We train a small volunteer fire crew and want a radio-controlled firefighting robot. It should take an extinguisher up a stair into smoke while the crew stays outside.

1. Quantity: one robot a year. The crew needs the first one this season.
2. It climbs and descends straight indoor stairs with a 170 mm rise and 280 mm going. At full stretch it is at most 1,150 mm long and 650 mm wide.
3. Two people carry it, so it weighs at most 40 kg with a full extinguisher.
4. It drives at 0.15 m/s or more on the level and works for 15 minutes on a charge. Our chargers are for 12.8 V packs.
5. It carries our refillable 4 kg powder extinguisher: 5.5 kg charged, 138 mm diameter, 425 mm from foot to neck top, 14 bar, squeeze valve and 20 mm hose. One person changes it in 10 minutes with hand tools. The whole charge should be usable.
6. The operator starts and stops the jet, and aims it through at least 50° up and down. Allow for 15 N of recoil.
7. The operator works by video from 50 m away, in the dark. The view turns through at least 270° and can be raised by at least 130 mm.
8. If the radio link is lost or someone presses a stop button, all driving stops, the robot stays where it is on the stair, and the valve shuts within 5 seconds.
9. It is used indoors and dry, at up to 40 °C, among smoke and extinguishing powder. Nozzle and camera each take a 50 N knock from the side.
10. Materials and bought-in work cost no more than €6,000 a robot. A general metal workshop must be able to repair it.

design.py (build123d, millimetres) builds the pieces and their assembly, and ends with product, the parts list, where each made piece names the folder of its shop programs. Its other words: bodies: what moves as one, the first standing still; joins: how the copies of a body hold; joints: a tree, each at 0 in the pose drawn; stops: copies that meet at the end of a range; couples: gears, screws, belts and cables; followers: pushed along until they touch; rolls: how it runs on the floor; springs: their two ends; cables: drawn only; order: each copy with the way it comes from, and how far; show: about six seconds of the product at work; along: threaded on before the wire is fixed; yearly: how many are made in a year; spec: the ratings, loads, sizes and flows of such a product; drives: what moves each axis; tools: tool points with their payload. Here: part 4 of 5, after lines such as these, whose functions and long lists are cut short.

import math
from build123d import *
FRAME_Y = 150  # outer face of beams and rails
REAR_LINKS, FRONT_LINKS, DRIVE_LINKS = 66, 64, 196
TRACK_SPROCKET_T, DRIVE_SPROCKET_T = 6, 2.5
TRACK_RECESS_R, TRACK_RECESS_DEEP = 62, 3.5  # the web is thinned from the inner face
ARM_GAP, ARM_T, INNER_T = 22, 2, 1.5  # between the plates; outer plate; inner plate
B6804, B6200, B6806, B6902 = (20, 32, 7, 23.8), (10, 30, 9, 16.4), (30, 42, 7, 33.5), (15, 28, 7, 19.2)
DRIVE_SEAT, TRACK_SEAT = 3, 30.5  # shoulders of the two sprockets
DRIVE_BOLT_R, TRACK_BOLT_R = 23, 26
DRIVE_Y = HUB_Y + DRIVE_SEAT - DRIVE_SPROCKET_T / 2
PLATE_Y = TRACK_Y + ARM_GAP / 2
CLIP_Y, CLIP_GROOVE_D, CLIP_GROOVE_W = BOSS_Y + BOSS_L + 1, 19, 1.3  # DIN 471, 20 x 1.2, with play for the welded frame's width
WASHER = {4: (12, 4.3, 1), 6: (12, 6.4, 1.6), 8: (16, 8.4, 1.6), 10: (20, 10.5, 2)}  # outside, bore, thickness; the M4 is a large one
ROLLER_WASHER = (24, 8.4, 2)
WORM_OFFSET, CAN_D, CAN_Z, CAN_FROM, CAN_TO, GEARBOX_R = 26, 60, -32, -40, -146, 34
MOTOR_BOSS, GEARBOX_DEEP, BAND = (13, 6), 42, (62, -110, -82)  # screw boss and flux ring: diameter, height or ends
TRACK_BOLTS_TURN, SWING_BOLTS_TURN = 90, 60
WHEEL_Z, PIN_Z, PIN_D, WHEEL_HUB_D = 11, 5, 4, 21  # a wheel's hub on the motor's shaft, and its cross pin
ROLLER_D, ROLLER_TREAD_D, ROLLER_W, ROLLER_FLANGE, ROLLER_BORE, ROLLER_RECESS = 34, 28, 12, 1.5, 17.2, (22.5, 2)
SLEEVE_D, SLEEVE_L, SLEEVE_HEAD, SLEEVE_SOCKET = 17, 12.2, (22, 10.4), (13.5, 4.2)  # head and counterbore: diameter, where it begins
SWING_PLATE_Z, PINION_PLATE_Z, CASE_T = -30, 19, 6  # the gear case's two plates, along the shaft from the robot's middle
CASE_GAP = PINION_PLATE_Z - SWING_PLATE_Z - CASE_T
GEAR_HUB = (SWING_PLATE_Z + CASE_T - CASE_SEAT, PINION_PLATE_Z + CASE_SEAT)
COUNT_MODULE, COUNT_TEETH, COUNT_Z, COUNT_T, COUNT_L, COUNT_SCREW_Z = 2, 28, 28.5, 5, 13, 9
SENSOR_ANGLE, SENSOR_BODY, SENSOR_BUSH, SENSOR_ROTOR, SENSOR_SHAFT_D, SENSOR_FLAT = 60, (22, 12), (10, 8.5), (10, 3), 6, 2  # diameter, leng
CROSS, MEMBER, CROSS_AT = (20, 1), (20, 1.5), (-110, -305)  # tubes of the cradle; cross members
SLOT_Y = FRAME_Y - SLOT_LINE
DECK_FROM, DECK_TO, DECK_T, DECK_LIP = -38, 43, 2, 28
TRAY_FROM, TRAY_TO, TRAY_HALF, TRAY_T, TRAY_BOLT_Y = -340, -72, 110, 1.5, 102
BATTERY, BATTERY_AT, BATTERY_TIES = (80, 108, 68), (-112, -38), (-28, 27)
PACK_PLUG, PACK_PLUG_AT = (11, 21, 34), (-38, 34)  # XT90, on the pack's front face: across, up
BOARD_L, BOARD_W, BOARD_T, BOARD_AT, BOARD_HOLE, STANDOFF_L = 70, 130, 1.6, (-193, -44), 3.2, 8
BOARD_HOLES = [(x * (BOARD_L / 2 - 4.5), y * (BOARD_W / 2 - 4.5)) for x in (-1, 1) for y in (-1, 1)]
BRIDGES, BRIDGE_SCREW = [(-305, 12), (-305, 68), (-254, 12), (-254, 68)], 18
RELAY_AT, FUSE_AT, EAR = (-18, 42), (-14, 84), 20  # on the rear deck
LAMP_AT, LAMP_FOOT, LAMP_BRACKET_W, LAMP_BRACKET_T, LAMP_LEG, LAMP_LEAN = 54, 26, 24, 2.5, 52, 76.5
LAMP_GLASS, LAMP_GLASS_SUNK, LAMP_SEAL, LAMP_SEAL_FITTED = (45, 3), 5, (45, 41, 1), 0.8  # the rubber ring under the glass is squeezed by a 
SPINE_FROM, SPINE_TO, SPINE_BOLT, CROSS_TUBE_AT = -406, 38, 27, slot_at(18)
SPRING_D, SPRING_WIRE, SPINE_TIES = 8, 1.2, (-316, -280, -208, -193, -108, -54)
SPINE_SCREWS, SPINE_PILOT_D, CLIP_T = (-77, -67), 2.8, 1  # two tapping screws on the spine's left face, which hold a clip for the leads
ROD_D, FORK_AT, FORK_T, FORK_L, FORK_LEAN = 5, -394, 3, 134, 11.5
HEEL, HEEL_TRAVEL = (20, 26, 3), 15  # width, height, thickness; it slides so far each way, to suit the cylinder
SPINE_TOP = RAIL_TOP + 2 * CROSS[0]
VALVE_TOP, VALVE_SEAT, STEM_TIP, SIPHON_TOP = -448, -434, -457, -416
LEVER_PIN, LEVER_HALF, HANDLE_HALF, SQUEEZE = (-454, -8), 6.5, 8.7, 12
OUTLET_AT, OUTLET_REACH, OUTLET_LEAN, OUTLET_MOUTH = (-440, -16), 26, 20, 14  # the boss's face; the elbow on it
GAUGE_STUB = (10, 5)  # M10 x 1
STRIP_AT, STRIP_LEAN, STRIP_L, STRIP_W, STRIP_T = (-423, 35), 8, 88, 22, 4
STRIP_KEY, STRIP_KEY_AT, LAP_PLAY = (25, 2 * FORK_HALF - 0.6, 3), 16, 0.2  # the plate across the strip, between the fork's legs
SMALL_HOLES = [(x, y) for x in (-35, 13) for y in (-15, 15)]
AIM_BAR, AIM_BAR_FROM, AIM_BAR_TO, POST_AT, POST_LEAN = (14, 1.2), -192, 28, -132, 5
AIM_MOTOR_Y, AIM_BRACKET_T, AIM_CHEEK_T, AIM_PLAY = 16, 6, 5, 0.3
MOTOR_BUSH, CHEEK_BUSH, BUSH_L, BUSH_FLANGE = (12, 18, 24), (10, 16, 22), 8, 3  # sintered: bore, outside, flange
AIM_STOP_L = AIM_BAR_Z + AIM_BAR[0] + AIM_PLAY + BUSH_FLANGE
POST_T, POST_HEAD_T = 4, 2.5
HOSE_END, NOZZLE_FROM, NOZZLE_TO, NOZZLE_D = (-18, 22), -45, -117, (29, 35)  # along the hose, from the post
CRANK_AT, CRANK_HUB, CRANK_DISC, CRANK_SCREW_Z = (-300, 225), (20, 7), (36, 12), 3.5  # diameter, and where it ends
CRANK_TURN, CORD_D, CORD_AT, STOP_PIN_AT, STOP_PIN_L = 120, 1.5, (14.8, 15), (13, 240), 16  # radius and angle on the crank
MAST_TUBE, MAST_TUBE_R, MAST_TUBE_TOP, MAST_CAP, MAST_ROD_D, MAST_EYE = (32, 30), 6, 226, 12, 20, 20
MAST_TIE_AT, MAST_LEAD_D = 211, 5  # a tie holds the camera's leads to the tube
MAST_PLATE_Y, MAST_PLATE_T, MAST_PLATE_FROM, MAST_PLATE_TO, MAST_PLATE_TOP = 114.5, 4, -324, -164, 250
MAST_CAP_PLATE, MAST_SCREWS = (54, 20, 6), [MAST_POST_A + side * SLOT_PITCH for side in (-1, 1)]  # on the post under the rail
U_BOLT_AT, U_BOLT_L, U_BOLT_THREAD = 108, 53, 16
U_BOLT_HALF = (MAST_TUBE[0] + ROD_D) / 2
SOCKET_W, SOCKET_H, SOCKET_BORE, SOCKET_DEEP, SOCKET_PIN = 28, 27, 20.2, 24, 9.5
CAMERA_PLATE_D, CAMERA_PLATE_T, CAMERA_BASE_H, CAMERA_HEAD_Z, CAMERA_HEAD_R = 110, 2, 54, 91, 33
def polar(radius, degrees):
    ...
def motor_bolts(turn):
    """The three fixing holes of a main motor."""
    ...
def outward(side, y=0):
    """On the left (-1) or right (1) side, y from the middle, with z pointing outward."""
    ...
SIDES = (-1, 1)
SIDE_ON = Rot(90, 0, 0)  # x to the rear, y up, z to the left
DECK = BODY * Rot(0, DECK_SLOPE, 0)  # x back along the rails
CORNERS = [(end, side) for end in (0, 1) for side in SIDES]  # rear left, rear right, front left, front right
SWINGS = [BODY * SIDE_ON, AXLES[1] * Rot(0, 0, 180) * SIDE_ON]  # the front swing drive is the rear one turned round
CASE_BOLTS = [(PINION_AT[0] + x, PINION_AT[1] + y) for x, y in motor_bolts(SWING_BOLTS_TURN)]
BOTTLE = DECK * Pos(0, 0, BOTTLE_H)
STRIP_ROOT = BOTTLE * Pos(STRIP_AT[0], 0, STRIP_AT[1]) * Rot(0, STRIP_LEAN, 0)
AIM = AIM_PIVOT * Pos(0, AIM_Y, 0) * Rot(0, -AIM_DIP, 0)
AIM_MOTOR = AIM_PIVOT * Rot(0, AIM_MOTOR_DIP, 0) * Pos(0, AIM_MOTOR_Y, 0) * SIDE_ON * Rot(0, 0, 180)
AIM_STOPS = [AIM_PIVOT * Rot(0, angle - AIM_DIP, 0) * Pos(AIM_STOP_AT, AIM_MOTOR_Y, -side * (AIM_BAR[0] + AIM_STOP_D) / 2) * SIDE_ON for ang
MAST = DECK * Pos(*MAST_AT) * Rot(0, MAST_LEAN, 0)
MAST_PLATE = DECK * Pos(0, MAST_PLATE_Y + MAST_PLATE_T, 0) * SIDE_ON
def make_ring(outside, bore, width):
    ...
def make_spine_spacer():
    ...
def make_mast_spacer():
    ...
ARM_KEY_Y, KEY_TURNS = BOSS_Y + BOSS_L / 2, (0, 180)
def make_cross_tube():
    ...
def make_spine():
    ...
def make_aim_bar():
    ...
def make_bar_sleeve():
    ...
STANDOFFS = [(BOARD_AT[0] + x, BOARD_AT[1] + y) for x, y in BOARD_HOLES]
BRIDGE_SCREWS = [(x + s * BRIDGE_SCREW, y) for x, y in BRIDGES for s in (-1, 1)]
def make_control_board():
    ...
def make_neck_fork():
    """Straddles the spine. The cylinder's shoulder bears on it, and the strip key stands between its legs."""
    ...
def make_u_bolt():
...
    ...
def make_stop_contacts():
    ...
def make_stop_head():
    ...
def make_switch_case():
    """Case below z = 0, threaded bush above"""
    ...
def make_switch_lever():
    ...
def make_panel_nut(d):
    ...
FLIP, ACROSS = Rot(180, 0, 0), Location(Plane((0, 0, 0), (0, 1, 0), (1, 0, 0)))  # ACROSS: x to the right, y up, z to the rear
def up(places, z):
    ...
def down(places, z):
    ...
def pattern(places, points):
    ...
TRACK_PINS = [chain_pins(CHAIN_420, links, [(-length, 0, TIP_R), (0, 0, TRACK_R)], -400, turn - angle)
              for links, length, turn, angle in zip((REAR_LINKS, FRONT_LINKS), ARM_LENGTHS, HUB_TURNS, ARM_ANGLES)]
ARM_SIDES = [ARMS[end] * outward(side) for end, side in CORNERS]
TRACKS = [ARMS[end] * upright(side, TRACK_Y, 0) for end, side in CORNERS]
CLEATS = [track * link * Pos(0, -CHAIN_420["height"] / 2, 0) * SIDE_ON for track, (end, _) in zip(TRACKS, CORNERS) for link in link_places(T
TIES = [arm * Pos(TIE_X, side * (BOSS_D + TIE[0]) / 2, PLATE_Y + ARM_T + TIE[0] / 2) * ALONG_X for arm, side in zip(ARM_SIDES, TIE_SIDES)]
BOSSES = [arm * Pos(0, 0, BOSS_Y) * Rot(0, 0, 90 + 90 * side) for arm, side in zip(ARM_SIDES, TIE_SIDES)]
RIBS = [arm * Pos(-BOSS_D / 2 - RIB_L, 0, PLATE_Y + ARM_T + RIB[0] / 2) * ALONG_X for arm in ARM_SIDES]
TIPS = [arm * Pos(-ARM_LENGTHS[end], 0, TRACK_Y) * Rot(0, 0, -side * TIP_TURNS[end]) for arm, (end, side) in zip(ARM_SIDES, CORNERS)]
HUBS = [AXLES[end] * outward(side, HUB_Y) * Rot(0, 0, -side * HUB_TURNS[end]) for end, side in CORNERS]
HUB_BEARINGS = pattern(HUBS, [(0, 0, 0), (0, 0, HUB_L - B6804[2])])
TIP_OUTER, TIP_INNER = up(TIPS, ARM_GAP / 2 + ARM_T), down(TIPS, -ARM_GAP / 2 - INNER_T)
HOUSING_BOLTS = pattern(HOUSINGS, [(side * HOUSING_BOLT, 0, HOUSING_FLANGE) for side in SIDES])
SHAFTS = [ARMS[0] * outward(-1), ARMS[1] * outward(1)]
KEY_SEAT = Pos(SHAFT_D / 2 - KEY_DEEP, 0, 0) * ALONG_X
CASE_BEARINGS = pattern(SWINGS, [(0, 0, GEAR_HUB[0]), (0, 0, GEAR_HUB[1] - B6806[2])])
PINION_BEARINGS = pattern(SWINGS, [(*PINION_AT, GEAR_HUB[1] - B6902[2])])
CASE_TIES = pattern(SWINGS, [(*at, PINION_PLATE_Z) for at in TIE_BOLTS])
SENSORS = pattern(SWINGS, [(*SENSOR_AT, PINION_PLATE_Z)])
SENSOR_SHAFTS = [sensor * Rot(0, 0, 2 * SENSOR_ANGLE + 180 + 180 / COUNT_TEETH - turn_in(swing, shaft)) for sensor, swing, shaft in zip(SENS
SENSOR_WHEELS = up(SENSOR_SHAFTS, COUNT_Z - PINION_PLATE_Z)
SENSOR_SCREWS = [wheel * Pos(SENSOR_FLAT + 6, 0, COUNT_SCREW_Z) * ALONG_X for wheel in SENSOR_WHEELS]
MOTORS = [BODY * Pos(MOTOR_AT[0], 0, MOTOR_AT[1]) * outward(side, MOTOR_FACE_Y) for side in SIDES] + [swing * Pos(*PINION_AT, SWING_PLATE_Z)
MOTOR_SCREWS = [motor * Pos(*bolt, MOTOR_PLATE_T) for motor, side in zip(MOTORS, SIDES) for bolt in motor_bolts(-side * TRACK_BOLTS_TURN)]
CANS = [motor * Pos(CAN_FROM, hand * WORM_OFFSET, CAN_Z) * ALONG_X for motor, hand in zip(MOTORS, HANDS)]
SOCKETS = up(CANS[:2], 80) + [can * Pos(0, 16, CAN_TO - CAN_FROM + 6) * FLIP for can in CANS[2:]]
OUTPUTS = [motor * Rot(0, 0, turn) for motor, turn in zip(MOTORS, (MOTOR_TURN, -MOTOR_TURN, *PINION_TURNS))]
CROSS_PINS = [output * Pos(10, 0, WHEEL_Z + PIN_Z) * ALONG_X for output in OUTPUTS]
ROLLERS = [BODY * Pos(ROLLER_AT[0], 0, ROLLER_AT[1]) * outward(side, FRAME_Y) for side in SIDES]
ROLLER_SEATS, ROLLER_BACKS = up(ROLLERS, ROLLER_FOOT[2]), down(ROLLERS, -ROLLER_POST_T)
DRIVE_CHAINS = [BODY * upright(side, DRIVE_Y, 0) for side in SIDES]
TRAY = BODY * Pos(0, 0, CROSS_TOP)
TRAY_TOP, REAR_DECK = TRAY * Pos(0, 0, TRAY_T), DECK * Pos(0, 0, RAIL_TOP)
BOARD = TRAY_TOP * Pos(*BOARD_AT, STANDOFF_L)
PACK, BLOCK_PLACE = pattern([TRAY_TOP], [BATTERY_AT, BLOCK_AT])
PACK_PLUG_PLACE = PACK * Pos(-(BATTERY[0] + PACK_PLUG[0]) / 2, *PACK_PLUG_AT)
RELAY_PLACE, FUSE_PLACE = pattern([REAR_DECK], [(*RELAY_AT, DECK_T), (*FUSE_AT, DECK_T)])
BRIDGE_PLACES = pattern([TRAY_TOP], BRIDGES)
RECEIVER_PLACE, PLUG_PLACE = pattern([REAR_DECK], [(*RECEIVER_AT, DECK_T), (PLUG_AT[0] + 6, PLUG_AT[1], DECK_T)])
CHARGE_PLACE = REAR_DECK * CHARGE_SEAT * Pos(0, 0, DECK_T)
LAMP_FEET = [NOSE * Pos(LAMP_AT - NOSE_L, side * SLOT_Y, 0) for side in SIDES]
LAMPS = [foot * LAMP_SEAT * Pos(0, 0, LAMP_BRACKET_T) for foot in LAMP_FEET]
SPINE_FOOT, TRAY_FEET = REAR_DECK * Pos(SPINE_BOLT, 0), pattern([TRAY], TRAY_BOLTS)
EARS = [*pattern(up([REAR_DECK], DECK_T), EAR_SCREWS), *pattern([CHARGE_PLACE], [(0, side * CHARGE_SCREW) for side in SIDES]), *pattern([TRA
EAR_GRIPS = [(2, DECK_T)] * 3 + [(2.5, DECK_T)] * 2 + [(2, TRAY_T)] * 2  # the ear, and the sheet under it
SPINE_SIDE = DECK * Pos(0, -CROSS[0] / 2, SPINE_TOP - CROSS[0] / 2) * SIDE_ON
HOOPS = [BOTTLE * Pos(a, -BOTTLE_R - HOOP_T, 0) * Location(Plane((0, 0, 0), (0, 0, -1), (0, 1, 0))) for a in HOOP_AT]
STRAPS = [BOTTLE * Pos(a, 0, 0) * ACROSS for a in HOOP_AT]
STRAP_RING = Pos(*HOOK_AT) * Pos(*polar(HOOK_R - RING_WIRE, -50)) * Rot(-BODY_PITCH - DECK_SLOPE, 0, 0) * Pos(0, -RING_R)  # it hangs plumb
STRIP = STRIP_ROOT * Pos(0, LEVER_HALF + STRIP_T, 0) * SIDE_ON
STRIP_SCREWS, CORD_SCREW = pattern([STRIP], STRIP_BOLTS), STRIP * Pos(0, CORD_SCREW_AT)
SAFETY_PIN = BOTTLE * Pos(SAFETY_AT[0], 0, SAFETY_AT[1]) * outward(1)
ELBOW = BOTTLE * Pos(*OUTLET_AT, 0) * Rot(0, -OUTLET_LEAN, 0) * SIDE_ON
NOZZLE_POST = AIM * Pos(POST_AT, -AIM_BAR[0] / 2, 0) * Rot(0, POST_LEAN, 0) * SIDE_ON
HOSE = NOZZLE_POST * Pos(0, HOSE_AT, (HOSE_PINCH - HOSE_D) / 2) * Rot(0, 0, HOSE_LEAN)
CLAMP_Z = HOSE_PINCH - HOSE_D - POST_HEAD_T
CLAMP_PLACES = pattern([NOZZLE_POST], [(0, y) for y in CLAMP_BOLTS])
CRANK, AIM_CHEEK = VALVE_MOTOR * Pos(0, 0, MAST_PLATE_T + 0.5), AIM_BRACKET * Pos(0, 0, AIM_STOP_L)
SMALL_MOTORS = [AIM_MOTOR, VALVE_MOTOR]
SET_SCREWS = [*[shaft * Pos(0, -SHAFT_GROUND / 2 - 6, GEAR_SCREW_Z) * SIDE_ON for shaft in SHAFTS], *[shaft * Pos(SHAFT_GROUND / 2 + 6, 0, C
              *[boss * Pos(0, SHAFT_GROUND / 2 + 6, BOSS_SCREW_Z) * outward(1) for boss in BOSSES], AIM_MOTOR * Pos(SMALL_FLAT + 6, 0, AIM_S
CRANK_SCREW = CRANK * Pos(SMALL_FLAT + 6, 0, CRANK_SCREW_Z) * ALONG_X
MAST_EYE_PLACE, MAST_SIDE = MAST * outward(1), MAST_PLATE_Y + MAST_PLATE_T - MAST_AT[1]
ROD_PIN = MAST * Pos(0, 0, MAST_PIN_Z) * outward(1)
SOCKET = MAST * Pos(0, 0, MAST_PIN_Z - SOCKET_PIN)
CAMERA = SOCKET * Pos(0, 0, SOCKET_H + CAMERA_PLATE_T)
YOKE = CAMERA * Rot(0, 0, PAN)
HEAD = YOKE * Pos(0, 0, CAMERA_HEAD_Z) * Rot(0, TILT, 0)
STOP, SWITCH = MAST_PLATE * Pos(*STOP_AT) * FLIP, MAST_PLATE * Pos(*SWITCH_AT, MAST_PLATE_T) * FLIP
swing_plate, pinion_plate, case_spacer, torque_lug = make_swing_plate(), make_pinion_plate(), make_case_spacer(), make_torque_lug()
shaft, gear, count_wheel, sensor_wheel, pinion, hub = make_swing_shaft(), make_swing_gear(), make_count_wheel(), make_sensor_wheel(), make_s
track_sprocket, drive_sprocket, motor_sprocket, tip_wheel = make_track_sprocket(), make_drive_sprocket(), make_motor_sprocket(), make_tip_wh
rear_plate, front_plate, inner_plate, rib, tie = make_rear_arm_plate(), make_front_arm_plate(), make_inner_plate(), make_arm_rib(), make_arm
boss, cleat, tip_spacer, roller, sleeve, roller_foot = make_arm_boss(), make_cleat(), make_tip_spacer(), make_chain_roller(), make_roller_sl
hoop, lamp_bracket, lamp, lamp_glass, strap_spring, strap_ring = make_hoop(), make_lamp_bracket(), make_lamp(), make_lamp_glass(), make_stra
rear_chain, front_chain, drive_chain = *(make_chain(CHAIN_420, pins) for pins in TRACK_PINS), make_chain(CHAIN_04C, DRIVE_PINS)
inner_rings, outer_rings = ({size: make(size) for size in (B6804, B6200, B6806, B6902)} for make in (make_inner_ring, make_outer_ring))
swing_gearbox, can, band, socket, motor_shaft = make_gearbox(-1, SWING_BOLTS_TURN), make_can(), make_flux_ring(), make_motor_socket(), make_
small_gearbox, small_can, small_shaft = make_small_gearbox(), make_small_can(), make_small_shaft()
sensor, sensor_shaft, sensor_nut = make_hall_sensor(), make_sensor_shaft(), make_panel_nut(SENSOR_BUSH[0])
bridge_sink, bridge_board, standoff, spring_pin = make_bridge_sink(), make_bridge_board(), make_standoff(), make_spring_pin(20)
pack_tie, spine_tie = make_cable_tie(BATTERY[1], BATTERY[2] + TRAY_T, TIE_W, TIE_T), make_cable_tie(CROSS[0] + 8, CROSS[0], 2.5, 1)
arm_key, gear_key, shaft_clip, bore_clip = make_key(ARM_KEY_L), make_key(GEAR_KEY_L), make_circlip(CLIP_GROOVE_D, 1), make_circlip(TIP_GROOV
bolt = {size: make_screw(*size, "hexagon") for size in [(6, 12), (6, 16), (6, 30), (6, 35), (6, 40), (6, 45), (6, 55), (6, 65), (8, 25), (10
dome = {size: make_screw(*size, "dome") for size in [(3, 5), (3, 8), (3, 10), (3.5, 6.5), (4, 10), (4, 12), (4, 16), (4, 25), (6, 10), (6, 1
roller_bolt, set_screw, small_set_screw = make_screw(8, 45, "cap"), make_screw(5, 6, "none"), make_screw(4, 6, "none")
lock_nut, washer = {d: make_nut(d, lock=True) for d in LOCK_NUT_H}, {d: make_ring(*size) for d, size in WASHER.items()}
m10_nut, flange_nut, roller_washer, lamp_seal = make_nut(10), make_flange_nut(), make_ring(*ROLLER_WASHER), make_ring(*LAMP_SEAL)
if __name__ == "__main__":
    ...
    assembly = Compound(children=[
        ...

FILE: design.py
        *[place * bolt[8, 25] for place in up(HOUSING_BOLTS, WASHER[8][2])],  # Housing bolt
        *[place * swing_plate for place in up(SWINGS, SWING_PLATE_Z)],  # Swing plate
        *[place * pinion_plate for place in up(SWINGS, PINION_PLATE_Z)],  # Pinion plate
        *[place * case_spacer for place in up(CASE_TIES, -CASE_GAP)],  # Case spacer
        *[place * bolt[6, 65] for place in up(CASE_TIES, CASE_T)],  # Case bolt
        *[place * lock_nut[6] for place in down(CASE_TIES[2::3], -CASE_GAP - CASE_T)],  # Case nut
        *[place * bolt[6, 16] for place in pattern(SWINGS, [(*CASE_BOLTS[2], SWING_PLATE_Z + CASE_T)])],  # Swing motor screw
        *[place * outer_rings[B6806] for place in CASE_BEARINGS],  # Case bearing outer ring
        *[place * inner_rings[B6806] for place in CASE_BEARINGS],  # Case bearing inner ring
        *[place * outer_rings[B6902] for place in PINION_BEARINGS],  # Pinion bearing outer ring
        *[place * inner_rings[B6902] for place in PINION_BEARINGS],  # Pinion bearing inner ring
        *[place * shaft for place in SHAFTS],  # Swing shaft
        *[place * gear for place in SHAFTS],  # Swing gear
        *[place * count_wheel for place in up(SHAFTS, COUNT_Z)],  # Count wheel
        *[place * KEY_SEAT * gear_key for place in up(SHAFTS, sum(GEAR_HUB) / 2)],  # Gear key
        *[place * Rot(0, 0, turn) * KEY_SEAT * arm_key for place in up(ARM_SIDES, ARM_KEY_Y) for turn in KEY_TURNS],  # Arm key
        *[place * set_screw for place in SET_SCREWS],  # Set screw
        *[place * sensor for place in SENSORS],  # Hall sensor
        *[place * sensor_shaft for place in SENSOR_SHAFTS],  # Hall sensor shaft
        *[place * sensor_nut for place in up(SENSORS, CASE_T)],  # Sensor nut
        *[place * sensor_wheel for place in SENSOR_WHEELS],  # Sensor wheel
        *[place * small_set_screw for place in SENSOR_SCREWS],  # Sensor screw
        MOTORS[0] * make_gearbox(1, TRACK_BOLTS_TURN),  # Left track gearbox-1
        MOTORS[1] * make_gearbox(-1, -TRACK_BOLTS_TURN),  # Right track gearbox-1
        *[place * can for place in CANS[:2]],  # Track motor can
        *[place * band for place in up(CANS[:2], BAND[1] - CAN_FROM)],  # Track motor flux ring
        *[place * socket for place in SOCKETS[:2]],  # Track motor socket
        *[place * motor_shaft for place in OUTPUTS[:2]],  # Track motor shaft
        *[place * swing_gearbox for place in MOTORS[2:]],  # Swing gearbox
        *[place * can for place in CANS[2:]],  # Swing motor can
        *[place * socket for place in SOCKETS[2:]],  # Swing motor socket
        *[place * motor_shaft for place in OUTPUTS[2:]],  # Swing motor shaft
        *[place * bolt[6, 12] for place in MOTOR_SCREWS],  # Motor screw
        *[place * motor_sprocket for place in up(OUTPUTS[:2], WHEEL_Z)],  # Motor sprocket
        *[place * pinion for place in up(OUTPUTS[2:], WHEEL_Z)],  # Swing pinion
        *[place * spring_pin for place in CROSS_PINS],  # Spring pin
        *[place * roller_foot for place in ROLLERS],  # Roller foot
        *[place * sleeve for place in ROLLER_SEATS],  # Roller sleeve
        *[place * roller for place in up(ROLLERS, DRIVE_Y - FRAME_Y - ROLLER_W / 2)],  # Chain roller
        *[place * roller_washer for place in ROLLER_BACKS],  # Roller washer
        *[place * roller_bolt for place in up(ROLLER_SEATS, SLEEVE_SOCKET[1])],  # Roller bolt
        *[place * lock_nut[8] for place in up(ROLLER_BACKS, ROLLER_WASHER[2])],  # Roller nut
        *[place * drive_chain for place in DRIVE_CHAINS],  # Drive chain
        *[place * hub for place in HUBS],  # Hub
        *[place * outer_rings[B6804] for place in HUB_BEARINGS],  # Hub bearing outer ring
        *[place * inner_rings[B6804] for place in HUB_BEARINGS],  # Hub bearing inner ring
        *[place * track_sprocket for place in up(HUBS, TRACK_SEAT - TRACK_RECESS_DEEP)],  # Track sprocket
        *[place * drive_sprocket for place in up(HUBS, DRIVE_SEAT - DRIVE_SPROCKET_T)],  # Drive sprocket
        *[place * dome[6, 12] for place in up(pattern(HUBS, [polar(TRACK_BOLT_R, 45 + 90 * k) for k in range(4)]), TRACK_SEAT - TRACK_RECESS_DEEP + TRACK_SPROCKET_T)],  # Track sprocket screw
        *[place * dome[4, 10] for place in down(pattern(HUBS, [polar(DRIVE_BOLT_R, 90 * k) for k in range(4)]), DRIVE_SEAT - DRIVE_SPROCKET_T)],  # Drive sprocket screw
        *[place * boss for place in BOSSES],  # Arm boss
        *[place * shaft_clip for place in up(ARM_SIDES, CLIP_Y)],  # Shaft circlip
        *[place * rear_plate for place in up(ARM_SIDES[:2], PLATE_Y)],  # Rear arm plate
        *[place * front_plate for place in up(ARM_SIDES[2:], PLATE_Y)],  # Front arm plate
        *[place * inner_plate for place in up(ARM_SIDES, PLATE_Y - ARM_GAP - INNER_T)],  # Inner plate
        *[place * rib for place in RIBS],  # Arm rib
        *[place * tie for place in TIES],  # Arm tie
        *[place * tip_wheel for place in TIPS],  # Tip wheel
        *[place * outer_rings[B6200] for place in up(TIPS, -B6200[2] / 2)],  # Tip bearing outer ring
        *[place * inner_rings[B6200] for place in up(TIPS, -B6200[2] / 2)],  # Tip bearing inner ring
        *[place * bore_clip for place in up(TIPS, B6200[2] / 2)],  # Bore circlip
        *[place * tip_spacer for tip in TIPS for place in down([tip], -B6200[2] / 2) + up([tip], B6200[2] / 2)],  # Tip spacer
        *[place * washer[10] for pair in zip(TIP_INNER, TIP_OUTER) for place in pair],  # Tip washer
        *[place * bolt[10, 40] for place in up(TIP_INNER, WASHER[10][2])],  # Tip bolt
        *[place * m10_nut for place in up(TIP_OUTER, WASHER[10][2])],  # Tip nut
        *[place * rear_chain for place in TRACKS[:2]],  # Rear track chain
        *[place * front_chain for place in TRACKS[2:]],  # Front track chain
        *[place * cleat for place in CLEATS],  # Cleat
        PACK * make_battery(),  # Battery-1
        PACK_PLUG_PLACE * make_block(PACK_PLUG, 1.5),  # Battery plug-1
        *[PACK * Pos(x, 0, (BATTERY[2] - TRAY_T) / 2) * ACROSS * pack_tie for x in BATTERY_TIES],  # Battery tie
        BOARD * make_control_board(),  # Control board-1
        *[place * standoff for place in pattern([TRAY_TOP], STANDOFFS)],  # Standoff
        *[place * dome[3, 5] for place in down(pattern([TRAY], STANDOFFS), 0) + up(pattern([BOARD], BOARD_HOLES), BOARD_T)],  # Board screw
        *[place * bridge_sink for place in BRIDGE_PLACES],  # Bridge heat sink
        *[place * bridge_board for place in up(BRIDGE_PLACES, BRIDGE_SINK_H)],  # Bridge board
        *[place * dome[3, 8] for place in down(pattern([TRAY], BRIDGE_SCREWS), 0)],  # Bridge screw
        RELAY_PLACE * make_eared(RELAY, (0, EAR)),  # Relay-1

        FUSE_PLACE * make_eared(FUSE, (0, EAR)),  # Fuse holder-1
        BLOCK_PLACE * make_fuse_block(),  # Fuse block-1
        RECEIVER_PLACE * make_block(RECEIVER, 2),  # Receiver-1
        PLUG_PLACE * make_eared(PLUG, (-6 - EAR / 2, 0)),  # Service plug-1
        CHARGE_PLACE * make_charge_plug(),  # Charge plug-1
        *[place * Pos(0, 0, ear) * dome[3, 10] for place, (ear, _) in zip(EARS, EAR_GRIPS)],  # Ear screw
        *[place * Pos(0, 0, -sheet) * FLIP * lock_nut[3] for place, (_, sheet) in zip(EARS, EAR_GRIPS)],  # Ear nut
        *[place * lamp_bracket for place in LAMP_FEET],  # Lamp bracket
        *[place * lamp for place in LAMPS],  # Lamp body
        *[place * lamp_glass for place in up(LAMPS, LAMP_L - LAMP_GLASS_SUNK)],  # Lamp glass
        *[place * lamp_seal for place in up(LAMPS, LAMP_L - LAMP_GLASS_SUNK - LAMP_SEAL[2])],  # Lamp seal
        *[place * dome[6, 10] for place in down(LAMPS, -LAMP_BRACKET_T)],  # Lamp screw
        REAR_DECK * Pos(CROSS_TUBE_AT, FRAME_Y, CROSS[0] / 2) * SIDE_ON * make_cross_tube(),  # Cross tube-1
        DECK * Pos(SPINE_FROM, 0, SPINE_TOP - CROSS[0] / 2) * ACROSS * make_spine(),  # Spine-1
        SPINE_FOOT * Pos(0, 0, DECK_T) * make_spine_spacer(),  # Spine spacer-1
        SPINE_FOOT * Pos(0, 0, 2 * CROSS[0] + HEEL[2]) * washer[6],  # Spine washer-1
        SPINE_FOOT * Pos(0, 0, 2 * CROSS[0] + HEEL[2] + WASHER[6][2]) * bolt[6, 55],  # Spine bolt-1
        SPINE_FOOT * FLIP * lock_nut[6],  # Spine nut-1
        *[place * hoop for place in HOOPS],  # Hoop
        *[place * strap_spring for place in STRAPS],  # Strap spring
        *[place * STRAP_RING * strap_ring for place in STRAPS],  # Strap ring
        SPINE_SIDE * Pos(sum(SPINE_SCREWS) / 2, 0) * make_lead_clip(),  # Lead clip-1
        *[SPINE_SIDE * Pos(a, 0, CLIP_T) * dome[3.5, 6.5] for a in SPINE_SCREWS],  # Clip screw
        *[DECK * Pos(a, -4, SPINE_TOP - CROSS[0] / 2) * ACROSS * Rot(0, 0, 180) * spine_tie for a in SPINE_TIES],  # Spine tie
        DECK * Pos(FORK_AT, 0, SPINE_TOP) * Rot(0, -FORK_LEAN, 0) * ACROSS * make_neck_fork(),  # Neck fork-1
        DECK * Pos(HEEL_ROOT, 0, SPINE_TOP) * make_heel(),  # Heel-1
        BOTTLE * make_cylinder(),  # Extinguisher cylinder-1
        BOTTLE * make_powder(),  # Extinguisher powder-1
        BOTTLE * make_valve(),  # Extinguisher valve-1
        BOTTLE * make_siphon(),  # Extinguisher siphon-1
        BOTTLE * make_valve_stem(),  # Valve stem-1
        BOTTLE * Pos(VALVE_SEAT + 3, 0, 0) * ALONG_X * make_ring(9.6, 7.6, SIPHON_TOP - VALVE_SEAT - 3),  # Valve spring-1
        BOTTLE * Pos(OUTLET_AT[0], 0, 0) * outward(1, 16) * make_gauge(),  # Extinguisher gauge-1
        ELBOW * make_elbow(),  # Hose elbow-1
        BOTTLE * make_valve_lever(),  # Valve lever-1
        BOTTLE * make_valve_handle(),  # Valve handle-1
        SAFETY_PIN * make_safety_pin(),  # Safety pin-1
        STRIP * make_trigger_strip(),  # Trigger strip-1
        STRIP_ROOT * Pos(0, 0, STRIP_KEY_AT) * make_strip_key(),  # Strip key-1
        *[place * dome[4, 25] for place in up(STRIP_SCREWS, STRIP_T + 2 * LEVER_HALF)],  # Strip screw
        *[place * lock_nut[4] for place in down(STRIP_SCREWS, 0)],  # Strip nut
        CORD_SCREW * Pos(0, 0, STRIP_T) * dome[4, 16],  # Cord screw-1
        CORD_SCREW * FLIP * washer[4],  # Cord washer-1
        CORD_SCREW * FLIP * Pos(0, 0, WASHER[4][2]) * make_wing_nut(),  # Cord nut-1
        *[place * small_gearbox for place in SMALL_MOTORS],  # Small gearbox
        *[place * small_can for place in SMALL_MOTORS],  # Small motor can
        *[place * small_shaft for place in SMALL_MOTORS],  # Small motor shaft
        *[place * dome[4, 12] for place in up(pattern([AIM_MOTOR], SMALL_HOLES), AIM_BRACKET_T)],  # Aim motor screw
        *[place * dome[4, 10] for place in up(VALVE_MOTOR_SCREWS, MAST_PLATE_T)],  # Small motor screw
        CRANK * make_valve_crank(),  # Valve crank-1
        CRANK_SCREW * small_set_screw,  # Crank screw-1
        CRANK * Pos(*polar(*STOP_PIN_AT), CRANK_DISC[1]) * make_spring_pin(STOP_PIN_L),  # Stop pin-1
        AIM_MOTOR * Pos(0, 0, AIM_BRACKET_T) * make_bush(MOTOR_BUSH),  # Motor bush-1
        AIM_MOTOR * Pos(0, 0, AIM_STOP_L) * FLIP * make_bush(CHEEK_BUSH),  # Cheek bush-1
        AIM_CHEEK * make_aim_cheek(),  # Aim cheek-1
        *[place * dome[4, 12] for place in up(AIM_STOPS, AIM_STOP_L + AIM_CHEEK_T)],  # Cheek screw
        AIM_MOTOR * make_aim_hub(),  # Aim hub-1
        AIM * Pos(AIM_BAR_FROM, 0, 0) * ALONG_X * make_aim_bar(),  # Aim bar-1
        NOZZLE_POST * FLIP * make_bar_sleeve(),  # Bar sleeve-1
        NOZZLE_POST * make_post_foot(),  # Post foot-1
        NOZZLE_POST * Pos(0, 0, -POST_T) * make_post_stem(),  # Post stem-1
        NOZZLE_POST * make_post_head(),  # Post head-1
        NOZZLE_POST * Pos(0, 0, CLAMP_Z) * make_hose_clamp(),  # Hose clamp-1
        NOZZLE_POST * Pos(0, 0, POST_T) * bolt[6, 30],  # Post bolt-1
        *[place * bolt[6, 35] for place in up(CLAMP_PLACES, POST_HEAD_T)],  # Clamp bolt
        *[place * lock_nut[6] for place in down([NOZZLE_POST], -AIM_BAR[0]) + down(CLAMP_PLACES, CLAMP_Z)],  # Post nut
        HOSE * make_hose_end(),  # Hose end-1
        HOSE * make_hose_fitting(),  # Hose fitting-1
        HOSE * Pos(NOZZLE_FROM + 0.5, 0, 0) * ALONG_X * make_hose_clip(),  # Hose clip-1
        HOSE * make_nozzle(),  # Nozzle-1
        MAST_PLATE * make_mast_plate(),  # Mast plate-1
        *[REAR_DECK * Pos(a, SLOT_Y, MAST_PLATE_T) * bolt[6, 12] for a in MAST_SCREWS],  # Mast screw
        MAST * make_actuator_case(),  # Actuator case-1
        MAST * make_actuator_cap(),  # Actuator cap-1
        MAST * make_actuator_rod(),  # Actuator rod-1
        MAST * Pos(0, MAST_LEAD_D / 2, MAST_TIE_AT) * Rot(0, 0, 180) * make_cable_tie(MAST_TUBE[0], MAST_TUBE[1] + MAST_LEAD_D, 2.5, 1),  # Mast tie-1
        MAST_EYE_PLACE * Pos(0, 0, MAST_EYE / 2) * make_mast_spacer(),  # Mast spacer-1
        MAST_EYE_PLACE * Pos(0, 0, MAST_SIDE) * bolt[6, 45],  # Eye bolt-1
        MAST_EYE_PLACE * Pos(0, 0, -MAST_EYE / 2) * FLIP * lock_nut[6],  # Eye nut-1
        MAST * Pos(0, 0, U_BOLT_AT) * outward(1, MAST_TUBE[1] / 2) * make_mast_pad(),  # Mast pad-1
        MAST * Pos(0, -(MAST_TUBE[1] + ROD_D) / 2, U_BOLT_AT) * make_u_bolt(),  # U-bolt-1
        *[leg * outward(1, MAST_SIDE) * lock_nut[5] for leg in U_BOLT_LEGS],  # U-bolt nut
        SOCKET * make_camera_socket(),  # Camera socket-1
        ROD_PIN * Pos(0, 0, -SOCKET_W / 2) * FLIP * bolt[6, 40],  # Socket bolt-1
        ROD_PIN * Pos(0, 0, SOCKET_W / 2) * lock_nut[6],  # Socket nut-1
        SOCKET * Pos(0, 0, SOCKET_H) * make_camera_plate(),  # Camera plate-1
        SOCKET * Pos(0, 0, SOCKET_DEEP) * FLIP * make_screw(6.35, 12.7, "dome"),  # Camera screw-1
        CAMERA * make_camera_base(),  # Camera base-1
        YOKE * make_camera_yoke(),  # Camera yoke-1
        HEAD * make_camera_head(),  # Camera head-1
        HEAD * Pos(5 - CAMERA_HEAD_R, 0, 0) * Rot(0, -90, 0) * make_lens_ring(),  # Camera lens ring-1
        STOP * make_stop_body(),  # Stop button body-1
        STOP * make_stop_head(),  # Stop button head-1
        STOP * Pos(0, 0, -MAST_PLATE_T - 4) * make_ring(20, 16, 4),  # Stop button nut-1
        STOP * make_stop_contacts(),  # Stop button contacts-1
        SWITCH * make_switch_case(),  # Main switch case-1
        SWITCH * Pos(0, 0, 7.8) * Rot(0, -8, 0) * make_switch_lever(),  # Main switch lever-1
        SWITCH * Pos(0, 0, MAST_PLATE_T) * make_panel_nut(12),  # Main switch nut-1
    ])


# ================================================================ product
def spot(place, x=0, y=0, z=0):
    return [round(v, 3) for v in (place * Pos(x, y, z)).position]


def way(place, x=0, y=0, z=1):
    return [round(v, 5) for v in (place * Pos(x, y, z)).position - place.position]


def some(name, *numbers):
    return [f"{name}-{n}" for n in numbers or (1,)]


def lot(k, *names):
    """The copies in the k-th like set. A name stands for one copy in each set, (name, count) for several."""
    counted = [name if isinstance(name, tuple) else (name, 1) for name in names]
    return [f"{name}-{k * count + n + 1}" for name, count in counted for n in range(count)]


def made(material, finish, *names):
    return {name: {"folder": name.lower().replace(" ", "_").replace("-", "_"), "material": material, "finish": finish} for name in names}


def standard(size, *names):
    return {name: {"bought": size} for name in names}


def unit(sold_as, parts):
    """parts: {name: (material, finish, grams[, threads])}"""
    return {name: dict(zip(("material", "finish", "grams", "threads"), facts), bought=sold_as) for name, facts in parts.items()}


def thread(d, pitch, start, end, male=False):
    return {"male": male, "d": d, "pitch": pitch, "from": [round(v, 3) for v in start], "to": [round(v, 3) for v in end]}


def tapped(d, pitch, points, start, end):
    return [thread(d, pitch, (*point, start), (*point, end)) for point in points]


S235, S355, DC01, C45, BAR_ALLOY, SHEET_ALLOY = "mild steel S235", "structural steel S355", "steel DC01", "steel C45", "aluminium 6061-T6", "aluminium 5052-H32"
BRONZE = "sintered bronze SINT-A50, oil-soaked"
GREY, BLUE, BLACK, DARK, RED = "#a3a89f paint", "#8c9db3 paint", "#232427 paint", "#45443f paint", "#b3242b paint"
TRACK_MOTOR, SWING_MOTOR = "wiper gear motor 12 V 60 W, 50 rpm, 6.5 N m, self-locking worm", "worm gear motor 12 V 60 W, 10 rpm, 24 N m, self-locking worm"
PIECES = {
    **made(S235, GREY, "Beam", "Beam stub", "Cross member", "Front post", "Rear post", "Mast post", "Rear arm plate", "Front arm plate", "Inner plate", "Arm rib", "Arm tie",
           "Post cap", "Aim stop", "Post head", "Hose clamp", "Beam sleeve", "Tube sleeve", "Bar sleeve"),
    **made(S355, GREY, "Roller post", "Torque lug", "Aim bracket", "Arm boss", "Aim hub", "Aim bar", "Post foot", "Post stem", "Trigger strip", "Strip key"),
    **made(S235, "#8f877b paint", "Motor plate"),
    **made(DC01, BLUE, "Rail", "Left nose", "Right nose"),
    **made(S355, BLUE, "Nose plate"),
    **made(S235, BLACK, "Cross tube", "Spine"),
    **made(S355, BLACK, "Hoop", "Neck fork", "Heel"),
    **made(S235, DARK, "Cleat"),
    **made(S235, "steel", "U-bolt"),
    **made(C45, "steel", "Swing shaft", "Track sprocket", "Drive sprocket", "Motor sprocket", "Tip wheel", "Roller sleeve"),
    **made("alloy steel 42CrMo4", "blackened steel", "Swing gear", "Swing pinion"),
    **made(BAR_ALLOY, "aluminium", "Hub", "Tip spacer", "Case spacer", "Count wheel", "Roller foot", "Spine spacer", "Mast spacer", "Aim cheek", "Valve crank", "Camera socket", "Mast pad"),
    **made(BAR_ALLOY, BLACK, "Swing plate", "Pinion plate"),
    **made(SHEET_ALLOY, "aluminium", "Tray", "Rear deck", "Lamp bracket"),
    **made(SHEET_ALLOY, BLACK, "Mast plate", "Camera plate"),
    **made("acetal (POM)", "white plastic", "Chain roller"),
    **made("acetal (POM)", "black plastic", "Sensor wheel"),
    **made("FR4", "green plastic", "Control board"),
    **standard("BEARING 6902", "Pinion bearing outer ring", "Pinion bearing inner ring"),
    **standard("BEARING 6804", "Hub bearing outer ring", "Hub bearing inner ring"),
    **standard("BEARING 6200", "Tip bearing outer ring", "Tip bearing inner ring"),
    # Screws in tapped holes, set screws and the tip nuts go in with thread locker, which is listed as no join
    **standard("ISO4017 M6x12", "Angle bolt", "Motor screw", "Mast screw"), **standard("ISO4017 M6x16", "Swing motor screw"),
    **standard("ISO4017 M6x30", "Post bolt", "Tray bolt", "Cradle bolt"), **standard("ISO4017 M6x35", "Clamp bolt"), **standard("ISO4017 M6x40", "Socket bolt"),
    **standard("ISO4017 M6x45", "Eye bolt"), **standard("ISO4017 M6x55", "Spine bolt"), **standard("ISO4017 M6x65", "Case bolt"),
    **standard("ISO4017 M8x25", "Housing bolt"), **standard("ISO4762 M8x45", "Roller bolt"), **standard("ISO4017 M10x40", "Tip bolt"),
    **standard("ISO7045 M3x5", "Board screw"), **standard("ISO7045 M3x8", "Bridge screw"), **standard("ISO7045 M3x10", "Ear screw"), **standard("TAPPING 3.5x6.5", "Clip screw"),
    **standard("ISO7380 M4x10", "Drive sprocket screw", "Small motor screw"), **standard("ISO7380 M4x12", "Aim motor screw", "Cheek screw"),
    **standard("ISO7380 M4x16", "Cord screw"), **standard("ISO7380 M4x25", "Strip screw"), **standard("ISO7380 M6x10", "Lamp screw"),
    **standard("ISO7380 M6x12", "Track sprocket screw"), **standard("ISO4026 M5x6", "Set screw"), **standard("ISO4026 M4x6", "Crank screw", "Sensor screw"),
    **standard("ISO10511 M3", "Ear nut"), **standard("ISO10511 M4", "Strip nut"), **standard("ISO7040 M5", "U-bolt nut"), **standard("ISO7040 M8", "Roller nut"),
    **standard("ISO7040 M6", "Tray nut", "Case nut", "Spine nut", "Post nut", "Eye nut", "Socket nut"), **standard("ISO4032 M10", "Tip nut"), **standard("DIN315 M4", "Cord nut"),
    **standard("ISO7089 M6", "Spine washer"), **standard("ISO7089 M8", "Housing washer"), **standard("ISO7089 M10", "Tip washer"),
    **unit("large washer ISO7093 M8, 24 x 2, zinc steel", {"Roller washer": ("steel", "zinc steel", 6.2)}),
    **unit("large washer ISO7093 M4, 12 x 1, zinc steel", {"Cord washer": ("steel", "zinc steel", 0.8)}),
    **unit("self-aligning flange ball bearing unit KFL004, bore 20, with locking set screws",
           {"Bearing housing": ("zinc alloy", "zinc alloy", 100), "Shaft bearing inner ring": ("bearing steel 100Cr6", "steel", 35)}),
    **unit("sealed ball bearing 6806, 30 x 42 x 7", {"Case bearing outer ring": ("bearing steel 100Cr6", "steel", 17), "Case bearing inner ring": ("bearing steel 100Cr6", "steel", 9)}),
    **unit("flanged sintered bush 12 x 18 x 8, flange 24 x 3", {"Motor bush": (BRONZE, "bronze", 11.4)}),
    **unit("flanged sintered bush 10 x 16 x 8, flange 22 x 3", {"Cheek bush": (BRONZE, "bronze", 10)}),
    **unit("serrated flange nut M6, class 8, zinc plated, DIN 6923", {"Flange nut": ("steel, class 8", "zinc steel", 3.8, tapped(6, 1, [(0, 0)], 0, 6))}),
    **unit("brass standoff M3 x 8, tapped through", {"Standoff": ("brass", "brass", 1.4, tapped(3, 0.5, [(0, 0)], 0, 4) + tapped(3, 0.5, [(0, 0)], 8, 4))}),
    **unit("button head screw 1/4-20 x 1/2", {"Camera screw": ("steel", "zinc steel", 4.5, [thread(6.35, 1.27, (0, 0, 0), (0, 0, -12.7), True)])}),
    **unit("slotted spring pin ISO 8752 4 x 20, heavy duty, 11.24 kN", {"Spring pin": ("spring steel", "oiled spring steel", 1.2)}),
    **unit("slotted spring pin ISO 8752 4 x 16, heavy duty, 11.24 kN", {"Stop pin": ("spring steel", "oiled spring steel", 1)}),
    **unit("parallel key DIN6885 A 6 x 6 x 28, steel C45", {"Arm key": (C45, "bright steel", 7.6)}),
    **unit("parallel key DIN6885 A 6 x 6 x 50, steel C45", {"Gear key": (C45, "bright steel", 13.8)}),
    **unit("shaft circlip DIN 471 20 x 1.2, groove 19 x 1.3", {"Shaft circlip": ("spring steel", "blackened spring steel", 1.3)}),
    **unit("bore circlip DIN 472 30 x 1.2, groove 31.4 x 1.3", {"Bore circlip": ("spring steel", "blackened spring steel", 2)}),
    **unit("nylon cable tie 4.8 wide, 400 long", {"Battery tie": ("pa66", "white plastic", 2.5)}),
    **unit("nylon cable tie 2.5 wide, 150 long", {"Spine tie": ("pa66", "white plastic", 0.4)}),
    **unit("nylon cable tie 2.5 wide, 200 long", {"Mast tie": ("pa66", "white plastic", 0.5)}),
    **unit("nylon lead clip for 7 mm, with two screw holes", {"Lead clip": ("pa66", "black plastic", 0.8)}),
    **unit("worm-drive hose clip 16 to 25, band 9 wide", {"Hose clip": ("stainless steel 304", "steel", 14)}),
    **unit("tension spring with a loop, an open hook and a finger ring, wire 1.2, 8 outside, 135 free, 48 N at its fitted 186",
           {"Strap spring": ("spring steel", "#55524f paint", 20), "Strap ring": ("spring steel", "nickel plated", 1.8)}),
    **unit(f"roller chain 420, simplex, {REAR_LINKS} pitches", {"Rear track chain": ("steel", DARK, 485)}),
    **unit(f"roller chain 420, simplex, {FRONT_LINKS} pitches", {"Front track chain": ("steel", DARK, 470)}),
    **unit(f"roller chain 04C-1, simplex, {DRIVE_LINKS} pitches", {"Drive chain": ("steel", DARK, 173)}),
    **unit(TRACK_MOTOR, {"Left track gearbox": ("aluminium", "#8d8f90 paint", 380, tapped(6, 1, motor_bolts(TRACK_BOLTS_TURN), 0, -12)),
                         "Right track gearbox": ("aluminium", "#8d8f90 paint", 380, tapped(6, 1, motor_bolts(-TRACK_BOLTS_TURN), 0, -12)),
                         "Track motor can": ("steel", BLACK, 620), "Track motor flux ring": ("steel", "zinc steel", 42),
                         "Track motor socket": ("pa66", "black plastic", 3), "Track motor shaft": ("steel", "steel", 54)}),
    **unit(SWING_MOTOR, {"Swing gearbox": ("aluminium", "#8d8f90 paint", 480, tapped(6, 1, motor_bolts(SWING_BOLTS_TURN), 0, -12)), "Swing motor can": ("steel", BLACK, 620),
                         "Swing motor socket": ("pa66", "black plastic", 3), "Swing motor shaft": ("steel", "steel", 54)}),
    **unit("small worm gear motor 12 V 14 W, 10 rpm, 3.5 N m, self-locking, with solder tags", {"Small gearbox": ("zinc alloy", "zinc alloy", 230, tapped(4, 0.7, SMALL_HOLES, 0, -8)),
                                                                         "Small motor can": ("nickel steel", "nickel", 160), "Small motor shaft": ("steel", "steel", 18.7)}),
    **unit("linear actuator 12 V 3 A, 750 N, stroke 150, 10 mm/s, with end switches", {"Actuator case": ("aluminium", "aluminium", 780), "Actuator cap": ("pa6", "black plastic", 10),
                                                                                      "Actuator rod": ("aluminium", "aluminium", 110)}),
    **unit("pan-tilt network camera 5 V 7 W, wireless, with a geared stepper motor in each axis", {
        "Camera base": ("ABS", "#25282a plastic", 170, tapped(6.35, 1.27, [(0, 0)], 0, 9)), "Camera yoke": ("ABS", "#25282a plastic", 45),
        "Camera head": ("ABS", "#25282a plastic", 85), "Camera lens ring": ("aluminium", "chrome", 5)}),
    **unit("powder extinguisher 4 kg class, 1.4 MPa, refillable, with squeeze valve, safety pin, swivel outlet and curved siphon", {
        "Extinguisher cylinder": ("steel", RED, 1200), "Extinguisher powder": ("ABC powder", "white plastic", 4000),
        "Extinguisher valve": ("brass", "brass", 170, [thread(GAUGE_STUB[0], 1, *[(OUTLET_AT[0], -OUTLET_AT[1] - deep, 0) for deep in (0, GAUGE_STUB[1] + 2)])]),
        "Extinguisher gauge": ("brass", "brass", 20, [thread(GAUGE_STUB[0], 1, (0, 0, 0), (0, 0, -GAUGE_STUB[1]), True)]),
        "Extinguisher siphon": ("PVC", "white plastic", 48), "Valve stem": ("brass", "brass", 6), "Valve spring": ("stainless steel 304", "steel", 2),
        "Valve lever": ("aluminium", "#8b8470 paint", 37), "Valve handle": ("steel", "#33363a paint", 45), "Safety pin": ("steel", "zinc steel", 5),
        "Hose elbow": ("PA6", "#2c3133 plastic", 12)}),
    **unit("extinguisher hose 20 x 8 with discharge nozzle", {"Hose end": ("rubber", "#2c3133 rubber", 14), "Hose fitting": ("brass", "nickel plated", 60), "Nozzle": ("acetal", "#1d2325 plastic", 55)}),
    **unit("LED spot lamp 12 V 10 W", {"Lamp body": ("aluminium", "aluminium", 125, tapped(6, 1, [(0, 0)], 0, 10)), "Lamp glass": ("glass", "clear", 12),
                                       "Lamp seal": ("silicone", "black rubber", 0.3)}),
    **unit("LiFePO4 battery 12.8 V 7.5 Ah of power cells, 100 A, with protection board, thermistor and XT90 plug",
           {"Battery": ("PVC", "#7d86a0 plastic", 1085), "Battery plug": ("pa66", "#e3b23c plastic", 15)}),
    **unit("motor bridge module BTS7960, 27 V 43 A", {"Bridge heat sink": ("aluminium", "aluminium", 45, tapped(3, 0.5, [(side * BRIDGE_SCREW, 0) for side in SIDES], 0, 8)),
                                                      "Bridge board": ("FR4", "#1f4d8f plastic", 22)}),
    **unit("car relay 12 V 100 A, coil 1.8 W", {"Relay": ("pa66", "black plastic", 48)}),
    **unit("two-way fuse holder, common input, with fuses 80 A and 10 A, 32 V", {"Fuse holder": ("pa66", "black plastic", 30)}),
    **unit("six-way fuse block 100 A with minus bus, with blade fuses 4 x 15 A and 7.5 A, 32 V", {"Fuse block": ("pa66", "black plastic", 70)}),
    **unit("radio receiver 2.4 GHz, 10 channels, 5 V, serial output, 500 m", {"Receiver": ("ABS", "#2a2c30 plastic", 18)}),
    **unit("keyed two-way plug and socket 20 A, with screw mount", {"Service plug": ("pa66", "white plastic", 5)}),
    **unit("XT60 panel socket 60 A", {"Charge plug": ("pa66", "#e3b23c plastic", 7)}),
    **unit("absolute Hall angle sensor, 360 degrees without a stop, 12 bits, 5 V 15 mA, 6 mm shaft", {
        "Hall sensor": ("aluminium", "black plastic", 14, [thread(SENSOR_BUSH[0], 0.75, (0, 0, 0.5), (0, 0, SENSOR_BUSH[1]), True)]),
        "Hall sensor shaft": ("stainless steel 304", "steel", 6), "Sensor nut": ("brass", "nickel plated", 1.8, tapped(SENSOR_BUSH[0], 0.75, [(0, 0)], 0, 2.5))}),
    **unit("mushroom stop button for a 16 mm hole, latching, 1 NC 10 A", {
        "Stop button body": ("pa6", "black plastic", 5, [thread(16, 1, (0, 0, -9.5), (0, 0, -0.5), True)]), "Stop button head": ("pa6", "red plastic", 6),
        "Stop button nut": ("pa6", "grey plastic", 0.6, tapped(16, 1, [(0, 0)], 0, 4)), "Stop button contacts": ("pa6", "grey plastic", 5)}),
    **unit("on-off toggle switch for a 12 mm hole, 15 A", {"Main switch case": ("thermoset plastic", "black plastic", 19, [thread(12, 1, (0, 0, 0.5), (0, 0, 12), True)]),
                                                           "Main switch lever": ("brass", "chrome", 5.5), "Main switch nut": ("brass", "nickel plated", 1.2, tapped(12, 1, [(0, 0)], 0, 2.5))}),
}
for name in ("Shaft circlip", "Bore circlip"):
    PIECES[name]["flexible"] = True
PIECES["U-bolt"]["threads"] = [thread(ROD_D, 0.8, (side * U_BOLT_HALF, U_BOLT_L, 0), (side * U_BOLT_HALF, U_BOLT_L - U_BOLT_THREAD, 0), True) for side in SIDES]

# ---------------------------------------------------------------- bodies and joins
END_NAMES, SIDE_NAMES = ("rear", "front"), ("left", "right")
CORNER_NAMES = [f"{end} {side}" for end in END_NAMES for side in SIDE_NAMES]
ARM_PLATES = some("Rear arm plate", 1, 2) + some("Front arm plate", 1, 2)
TRACK_CHAINS = some("Rear track chain", 1, 2) + some("Front track chain", 1, 2)
CLEAT_COUNTS = [len(TRACK_PINS[end]) // 2 for end, _ in CORNERS]
CLEAT_NAMES = [some("Cleat", *range(sum(CLEAT_COUNTS[:c]) + 1, sum(CLEAT_COUNTS[: c + 1]) + 1)) for c in range(4)]
GEARBOXES = ["Left track gearbox-1", "Right track gearbox-1", "Swing gearbox-1", "Swing gearbox-2"]


def arm_copies(c):
    return [ARM_PLATES[c], TRACK_CHAINS[c], *CLEAT_NAMES[c], f"Set screw-{5 + c}",
            *lot(c, "Arm boss", ("Arm key", 2), "Shaft circlip", "Inner plate", "Arm rib", "Arm tie", "Tip bolt", "Tip nut", ("Tip washer", 2), ("Tip spacer", 2), "Tip bearing inner ring",
                 ("Hub bearing inner ring", 2), "Shaft bearing inner ring")]


BODIES = {
    **{f"{name} arms": [*lot(e, "Swing shaft", "Swing gear", "Count wheel", "Gear key", ("Case bearing inner ring", 2)), *some("Set screw", 1 + e, 3 + e), *arm_copies(2 * e), *arm_copies(2 * e + 1)]
       for e, name in enumerate(END_NAMES)},
    "frame": [
        *lot(0, "Left nose", "Right nose", "Nose plate", "Aim bracket", "Aim cheek", "Motor bush", "Cheek bush", "Mast post", "Post cap", "Rear deck", "Tray", "Left track gearbox", "Right track gearbox",
             "Battery", "Battery plug", "Control board", "Relay", "Fuse holder", "Fuse block", "Receiver", "Service plug", "Charge plug",
             "Cross tube", "Spine", "Spine spacer", "Spine washer", "Spine bolt", "Spine nut", "Neck fork", "Heel", "Lead clip",
             "Extinguisher cylinder", "Extinguisher powder", "Extinguisher valve", "Extinguisher siphon", "Extinguisher gauge", "Valve spring", "Valve handle",
             "Mast plate", "Actuator case", "Actuator cap", "Mast tie", "Mast spacer", "Eye bolt", "Eye nut", "Mast pad", "U-bolt",
             "Stop button body", "Stop button head", "Stop button nut", "Stop button contacts", "Main switch case", "Main switch lever", "Main switch nut"),
        *lot(0, *[(name, 2) for name in (
            "Beam", "Beam stub", "Cross member", "Front post", "Rear post", "Motor plate", "Roller post", "Torque lug", "Rail", "Cradle bolt",
            "Swing plate", "Pinion plate", "Pinion bearing outer ring", "Case nut", "Swing motor screw", "Hall sensor", "Sensor nut", "Swing gearbox", "Swing motor can", "Swing motor socket",
            "Track motor can", "Track motor flux ring", "Track motor socket", "Roller foot", "Roller sleeve", "Roller washer", "Roller bolt", "Roller nut",
            "Drive chain", "Battery tie", "Lamp bracket", "Lamp body", "Lamp glass", "Lamp seal", "Lamp screw", "Hoop", "Strap spring", "Strap ring", "Clip screw",
            "Small gearbox", "Small motor can", "U-bolt nut", "Aim stop", "Cheek screw", "Mast screw")]),
        *lot(0, ("Beam sleeve", 8), ("Tube sleeve", 7), ("Tray bolt", 4), ("Tray nut", 4), ("Angle bolt", 7), ("Flange nut", 9), ("Bearing housing", 4), ("Housing bolt", 8), ("Housing washer", 8),
             ("Case bearing outer ring", 4), ("Case spacer", 6), ("Case bolt", 6), ("Motor screw", 6), ("Standoff", 4), ("Board screw", 8), ("Bridge heat sink", 4), ("Bridge board", 4),
             ("Bridge screw", 8), ("Ear screw", len(EARS)), ("Ear nut", len(EARS)), ("Spine tie", len(SPINE_TIES)), ("Aim motor screw", 4), ("Small motor screw", 4))],
    **{f"{name} hub": lot(c, "Hub", "Track sprocket", "Drive sprocket", ("Hub bearing outer ring", 2), ("Track sprocket screw", 4), ("Drive sprocket screw", 4)) for c, name in enumerate(CORNER_NAMES)},
    **{f"{name} tip": lot(c, "Tip wheel", "Tip bearing outer ring", "Bore circlip") for c, name in enumerate(CORNER_NAMES)},
    **{f"{name} motor": lot(s, "Track motor shaft", "Motor sprocket", "Spring pin") for s, name in enumerate(SIDE_NAMES)},
    **{f"{name} roller": lot(s, "Chain roller") for s, name in enumerate(SIDE_NAMES)},
    **{f"{name} pinion": [*lot(e, "Swing motor shaft", "Swing pinion", "Pinion bearing inner ring"), f"Spring pin-{3 + e}"] for e, name in enumerate(END_NAMES)},
    **{f"{name} sensor": lot(e, "Hall sensor shaft", "Sensor wheel", "Sensor screw") for e, name in enumerate(END_NAMES)},
    "nozzle arm": ["Set screw-9", *lot(0, "Small motor shaft", "Aim hub", "Aim bar", "Bar sleeve", "Post foot", "Post stem", "Post head", "Hose clamp", "Post bolt", ("Clamp bolt", 2), ("Post nut", 3),
                                       "Hose end", "Hose fitting", "Hose clip", "Nozzle")],
    "elbow": ["Hose elbow-1"],
    "pin": ["Safety pin-1"],
    "crank": ["Small motor shaft-2", "Valve crank-1", "Crank screw-1", "Stop pin-1"],
    "lever": lot(0, "Valve lever", "Trigger strip", "Strip key", ("Strip screw", 2), ("Strip nut", 2), "Cord screw", "Cord washer", "Cord nut"),
    "stem": ["Valve stem-1"],
    "mast": lot(0, "Actuator rod", "Camera socket", "Socket bolt", "Socket nut", "Camera plate", "Camera screw", "Camera base"),
    "camera yoke": ["Camera yoke-1"],
    "camera head": ["Camera head-1", "Camera lens ring-1"],
}

NOSES = ["Left nose-1", "Right nose-1"]
WELDS = [
    *[lot(s, *pair) for s in (0, 1) for pair in (("Front post", "Beam"), ("Rear post", "Beam"), ("Motor plate", "Beam"), ("Roller post", "Beam"), ("Rail", "Rear post"),
                                                 ("Rail", "Motor plate"), ("Roller post", "Motor plate"), ("Torque lug", "Cross member"), ("Beam stub", "Beam"))],
    *[[f"Beam sleeve-{k + 1}", f"Beam-{k // 2 % 2 + 1}"] for k in range(8)],
    *[[f"Tube sleeve-{k + 1}", tube] for k, tube in enumerate(some("Cross member", 1, 1, 2, 2) + some("Cross tube", 1, 1) + ["Spine-1"])],
    *[[member, beam] for member in some("Cross member", 1, 2) for beam in some("Beam", 1, 2)],
    *[[NOSES[s], other] for s in (0, 1) for other in (*lot(s, "Rail", "Front post"), "Nose plate-1")], ["Aim bracket-1", "Nose plate-1"],
    ["Mast post-1", "Beam-2"], ["Mast post-1", "Post cap-1"], ["Post cap-1", "Rail-2"], *[[stop, "Aim bracket-1"] for stop in some("Aim stop", 1, 2)],
    *[[ARM_PLATES[c], other] for c in range(4) for other in lot(c, "Arm boss", "Inner plate", "Arm rib", "Arm tie")], *[lot(c, tube, "Arm boss") for c in range(4) for tube in ("Arm rib", "Arm tie")],
    *[[cleat, TRACK_CHAINS[c]] for c in range(4) for cleat in CLEAT_NAMES[c]],
    *[["Spine-1", other] for other in lot(0, "Cross tube", ("Hoop", 2), "Neck fork")], ["Strip key-1", "Trigger strip-1"],
    *[[other, "Aim bar-1"] for other in lot(0, "Aim hub", "Bar sleeve", "Post foot")], ["Post stem-1", "Post foot-1"], ["Post stem-1", "Post head-1"],
]
# The spring pins are 4.4 across until they are driven in; they are drawn as they sit
PRESSES = [
    *[list(pair) for e in (0, 1) for pair in zip(lot(e, ("Case bearing outer ring", 2), "Pinion bearing outer ring"), lot(e, "Swing plate", "Pinion plate", "Pinion plate"))],
    ["Motor bush-1", "Aim bracket-1"], ["Cheek bush-1", "Aim cheek-1"], *[[ring, f"Hub-{c + 1}"] for c in range(4) for ring in lot(c, ("Hub bearing outer ring", 2))],
    *[lot(c, "Tip bearing outer ring", "Tip wheel") for c in range(4)], ["Stop pin-1", "Valve crank-1"], ["Extinguisher siphon-1", "Extinguisher valve-1"],
    *[list(pair) for pair in zip(some("Spring pin", 1, 2, 3, 4), some("Motor sprocket", 1, 2) + some("Swing pinion", 1, 2))],
]
JOINS = [*[[*pair, "weld"] for pair in WELDS], *[[*pair, "press"] for pair in PRESSES], ["Hose clip-1", "Hose fitting-1", "clamp"], ["Mast tie-1", "Actuator case-1", "tie"],
         ["Receiver-1", "Rear deck-1", "glue"],  # foam tape
         *[[tie, held, "tie"] for tie in some("Battery tie", 1, 2) for held in ("Battery-1", "Tray-1")],
         *[[tie, "Spine-1", "tie"] for tie in lot(0, ("Spine tie", len(SPINE_TIES)))], *[[*lot(k, "Strap spring", other), "linked"] for k in (0, 1) for other in ("Hoop", "Strap ring")]]


# ---------------------------------------------------------------- joints
def hinge(name, on, moves, place, span=None, axis=(0, 1, 0)):
    return {"name": name, "type": "hinge", "on": on, "moves": moves, "at": spot(place), "axis": list(axis), **({"range": span} if span else {})}
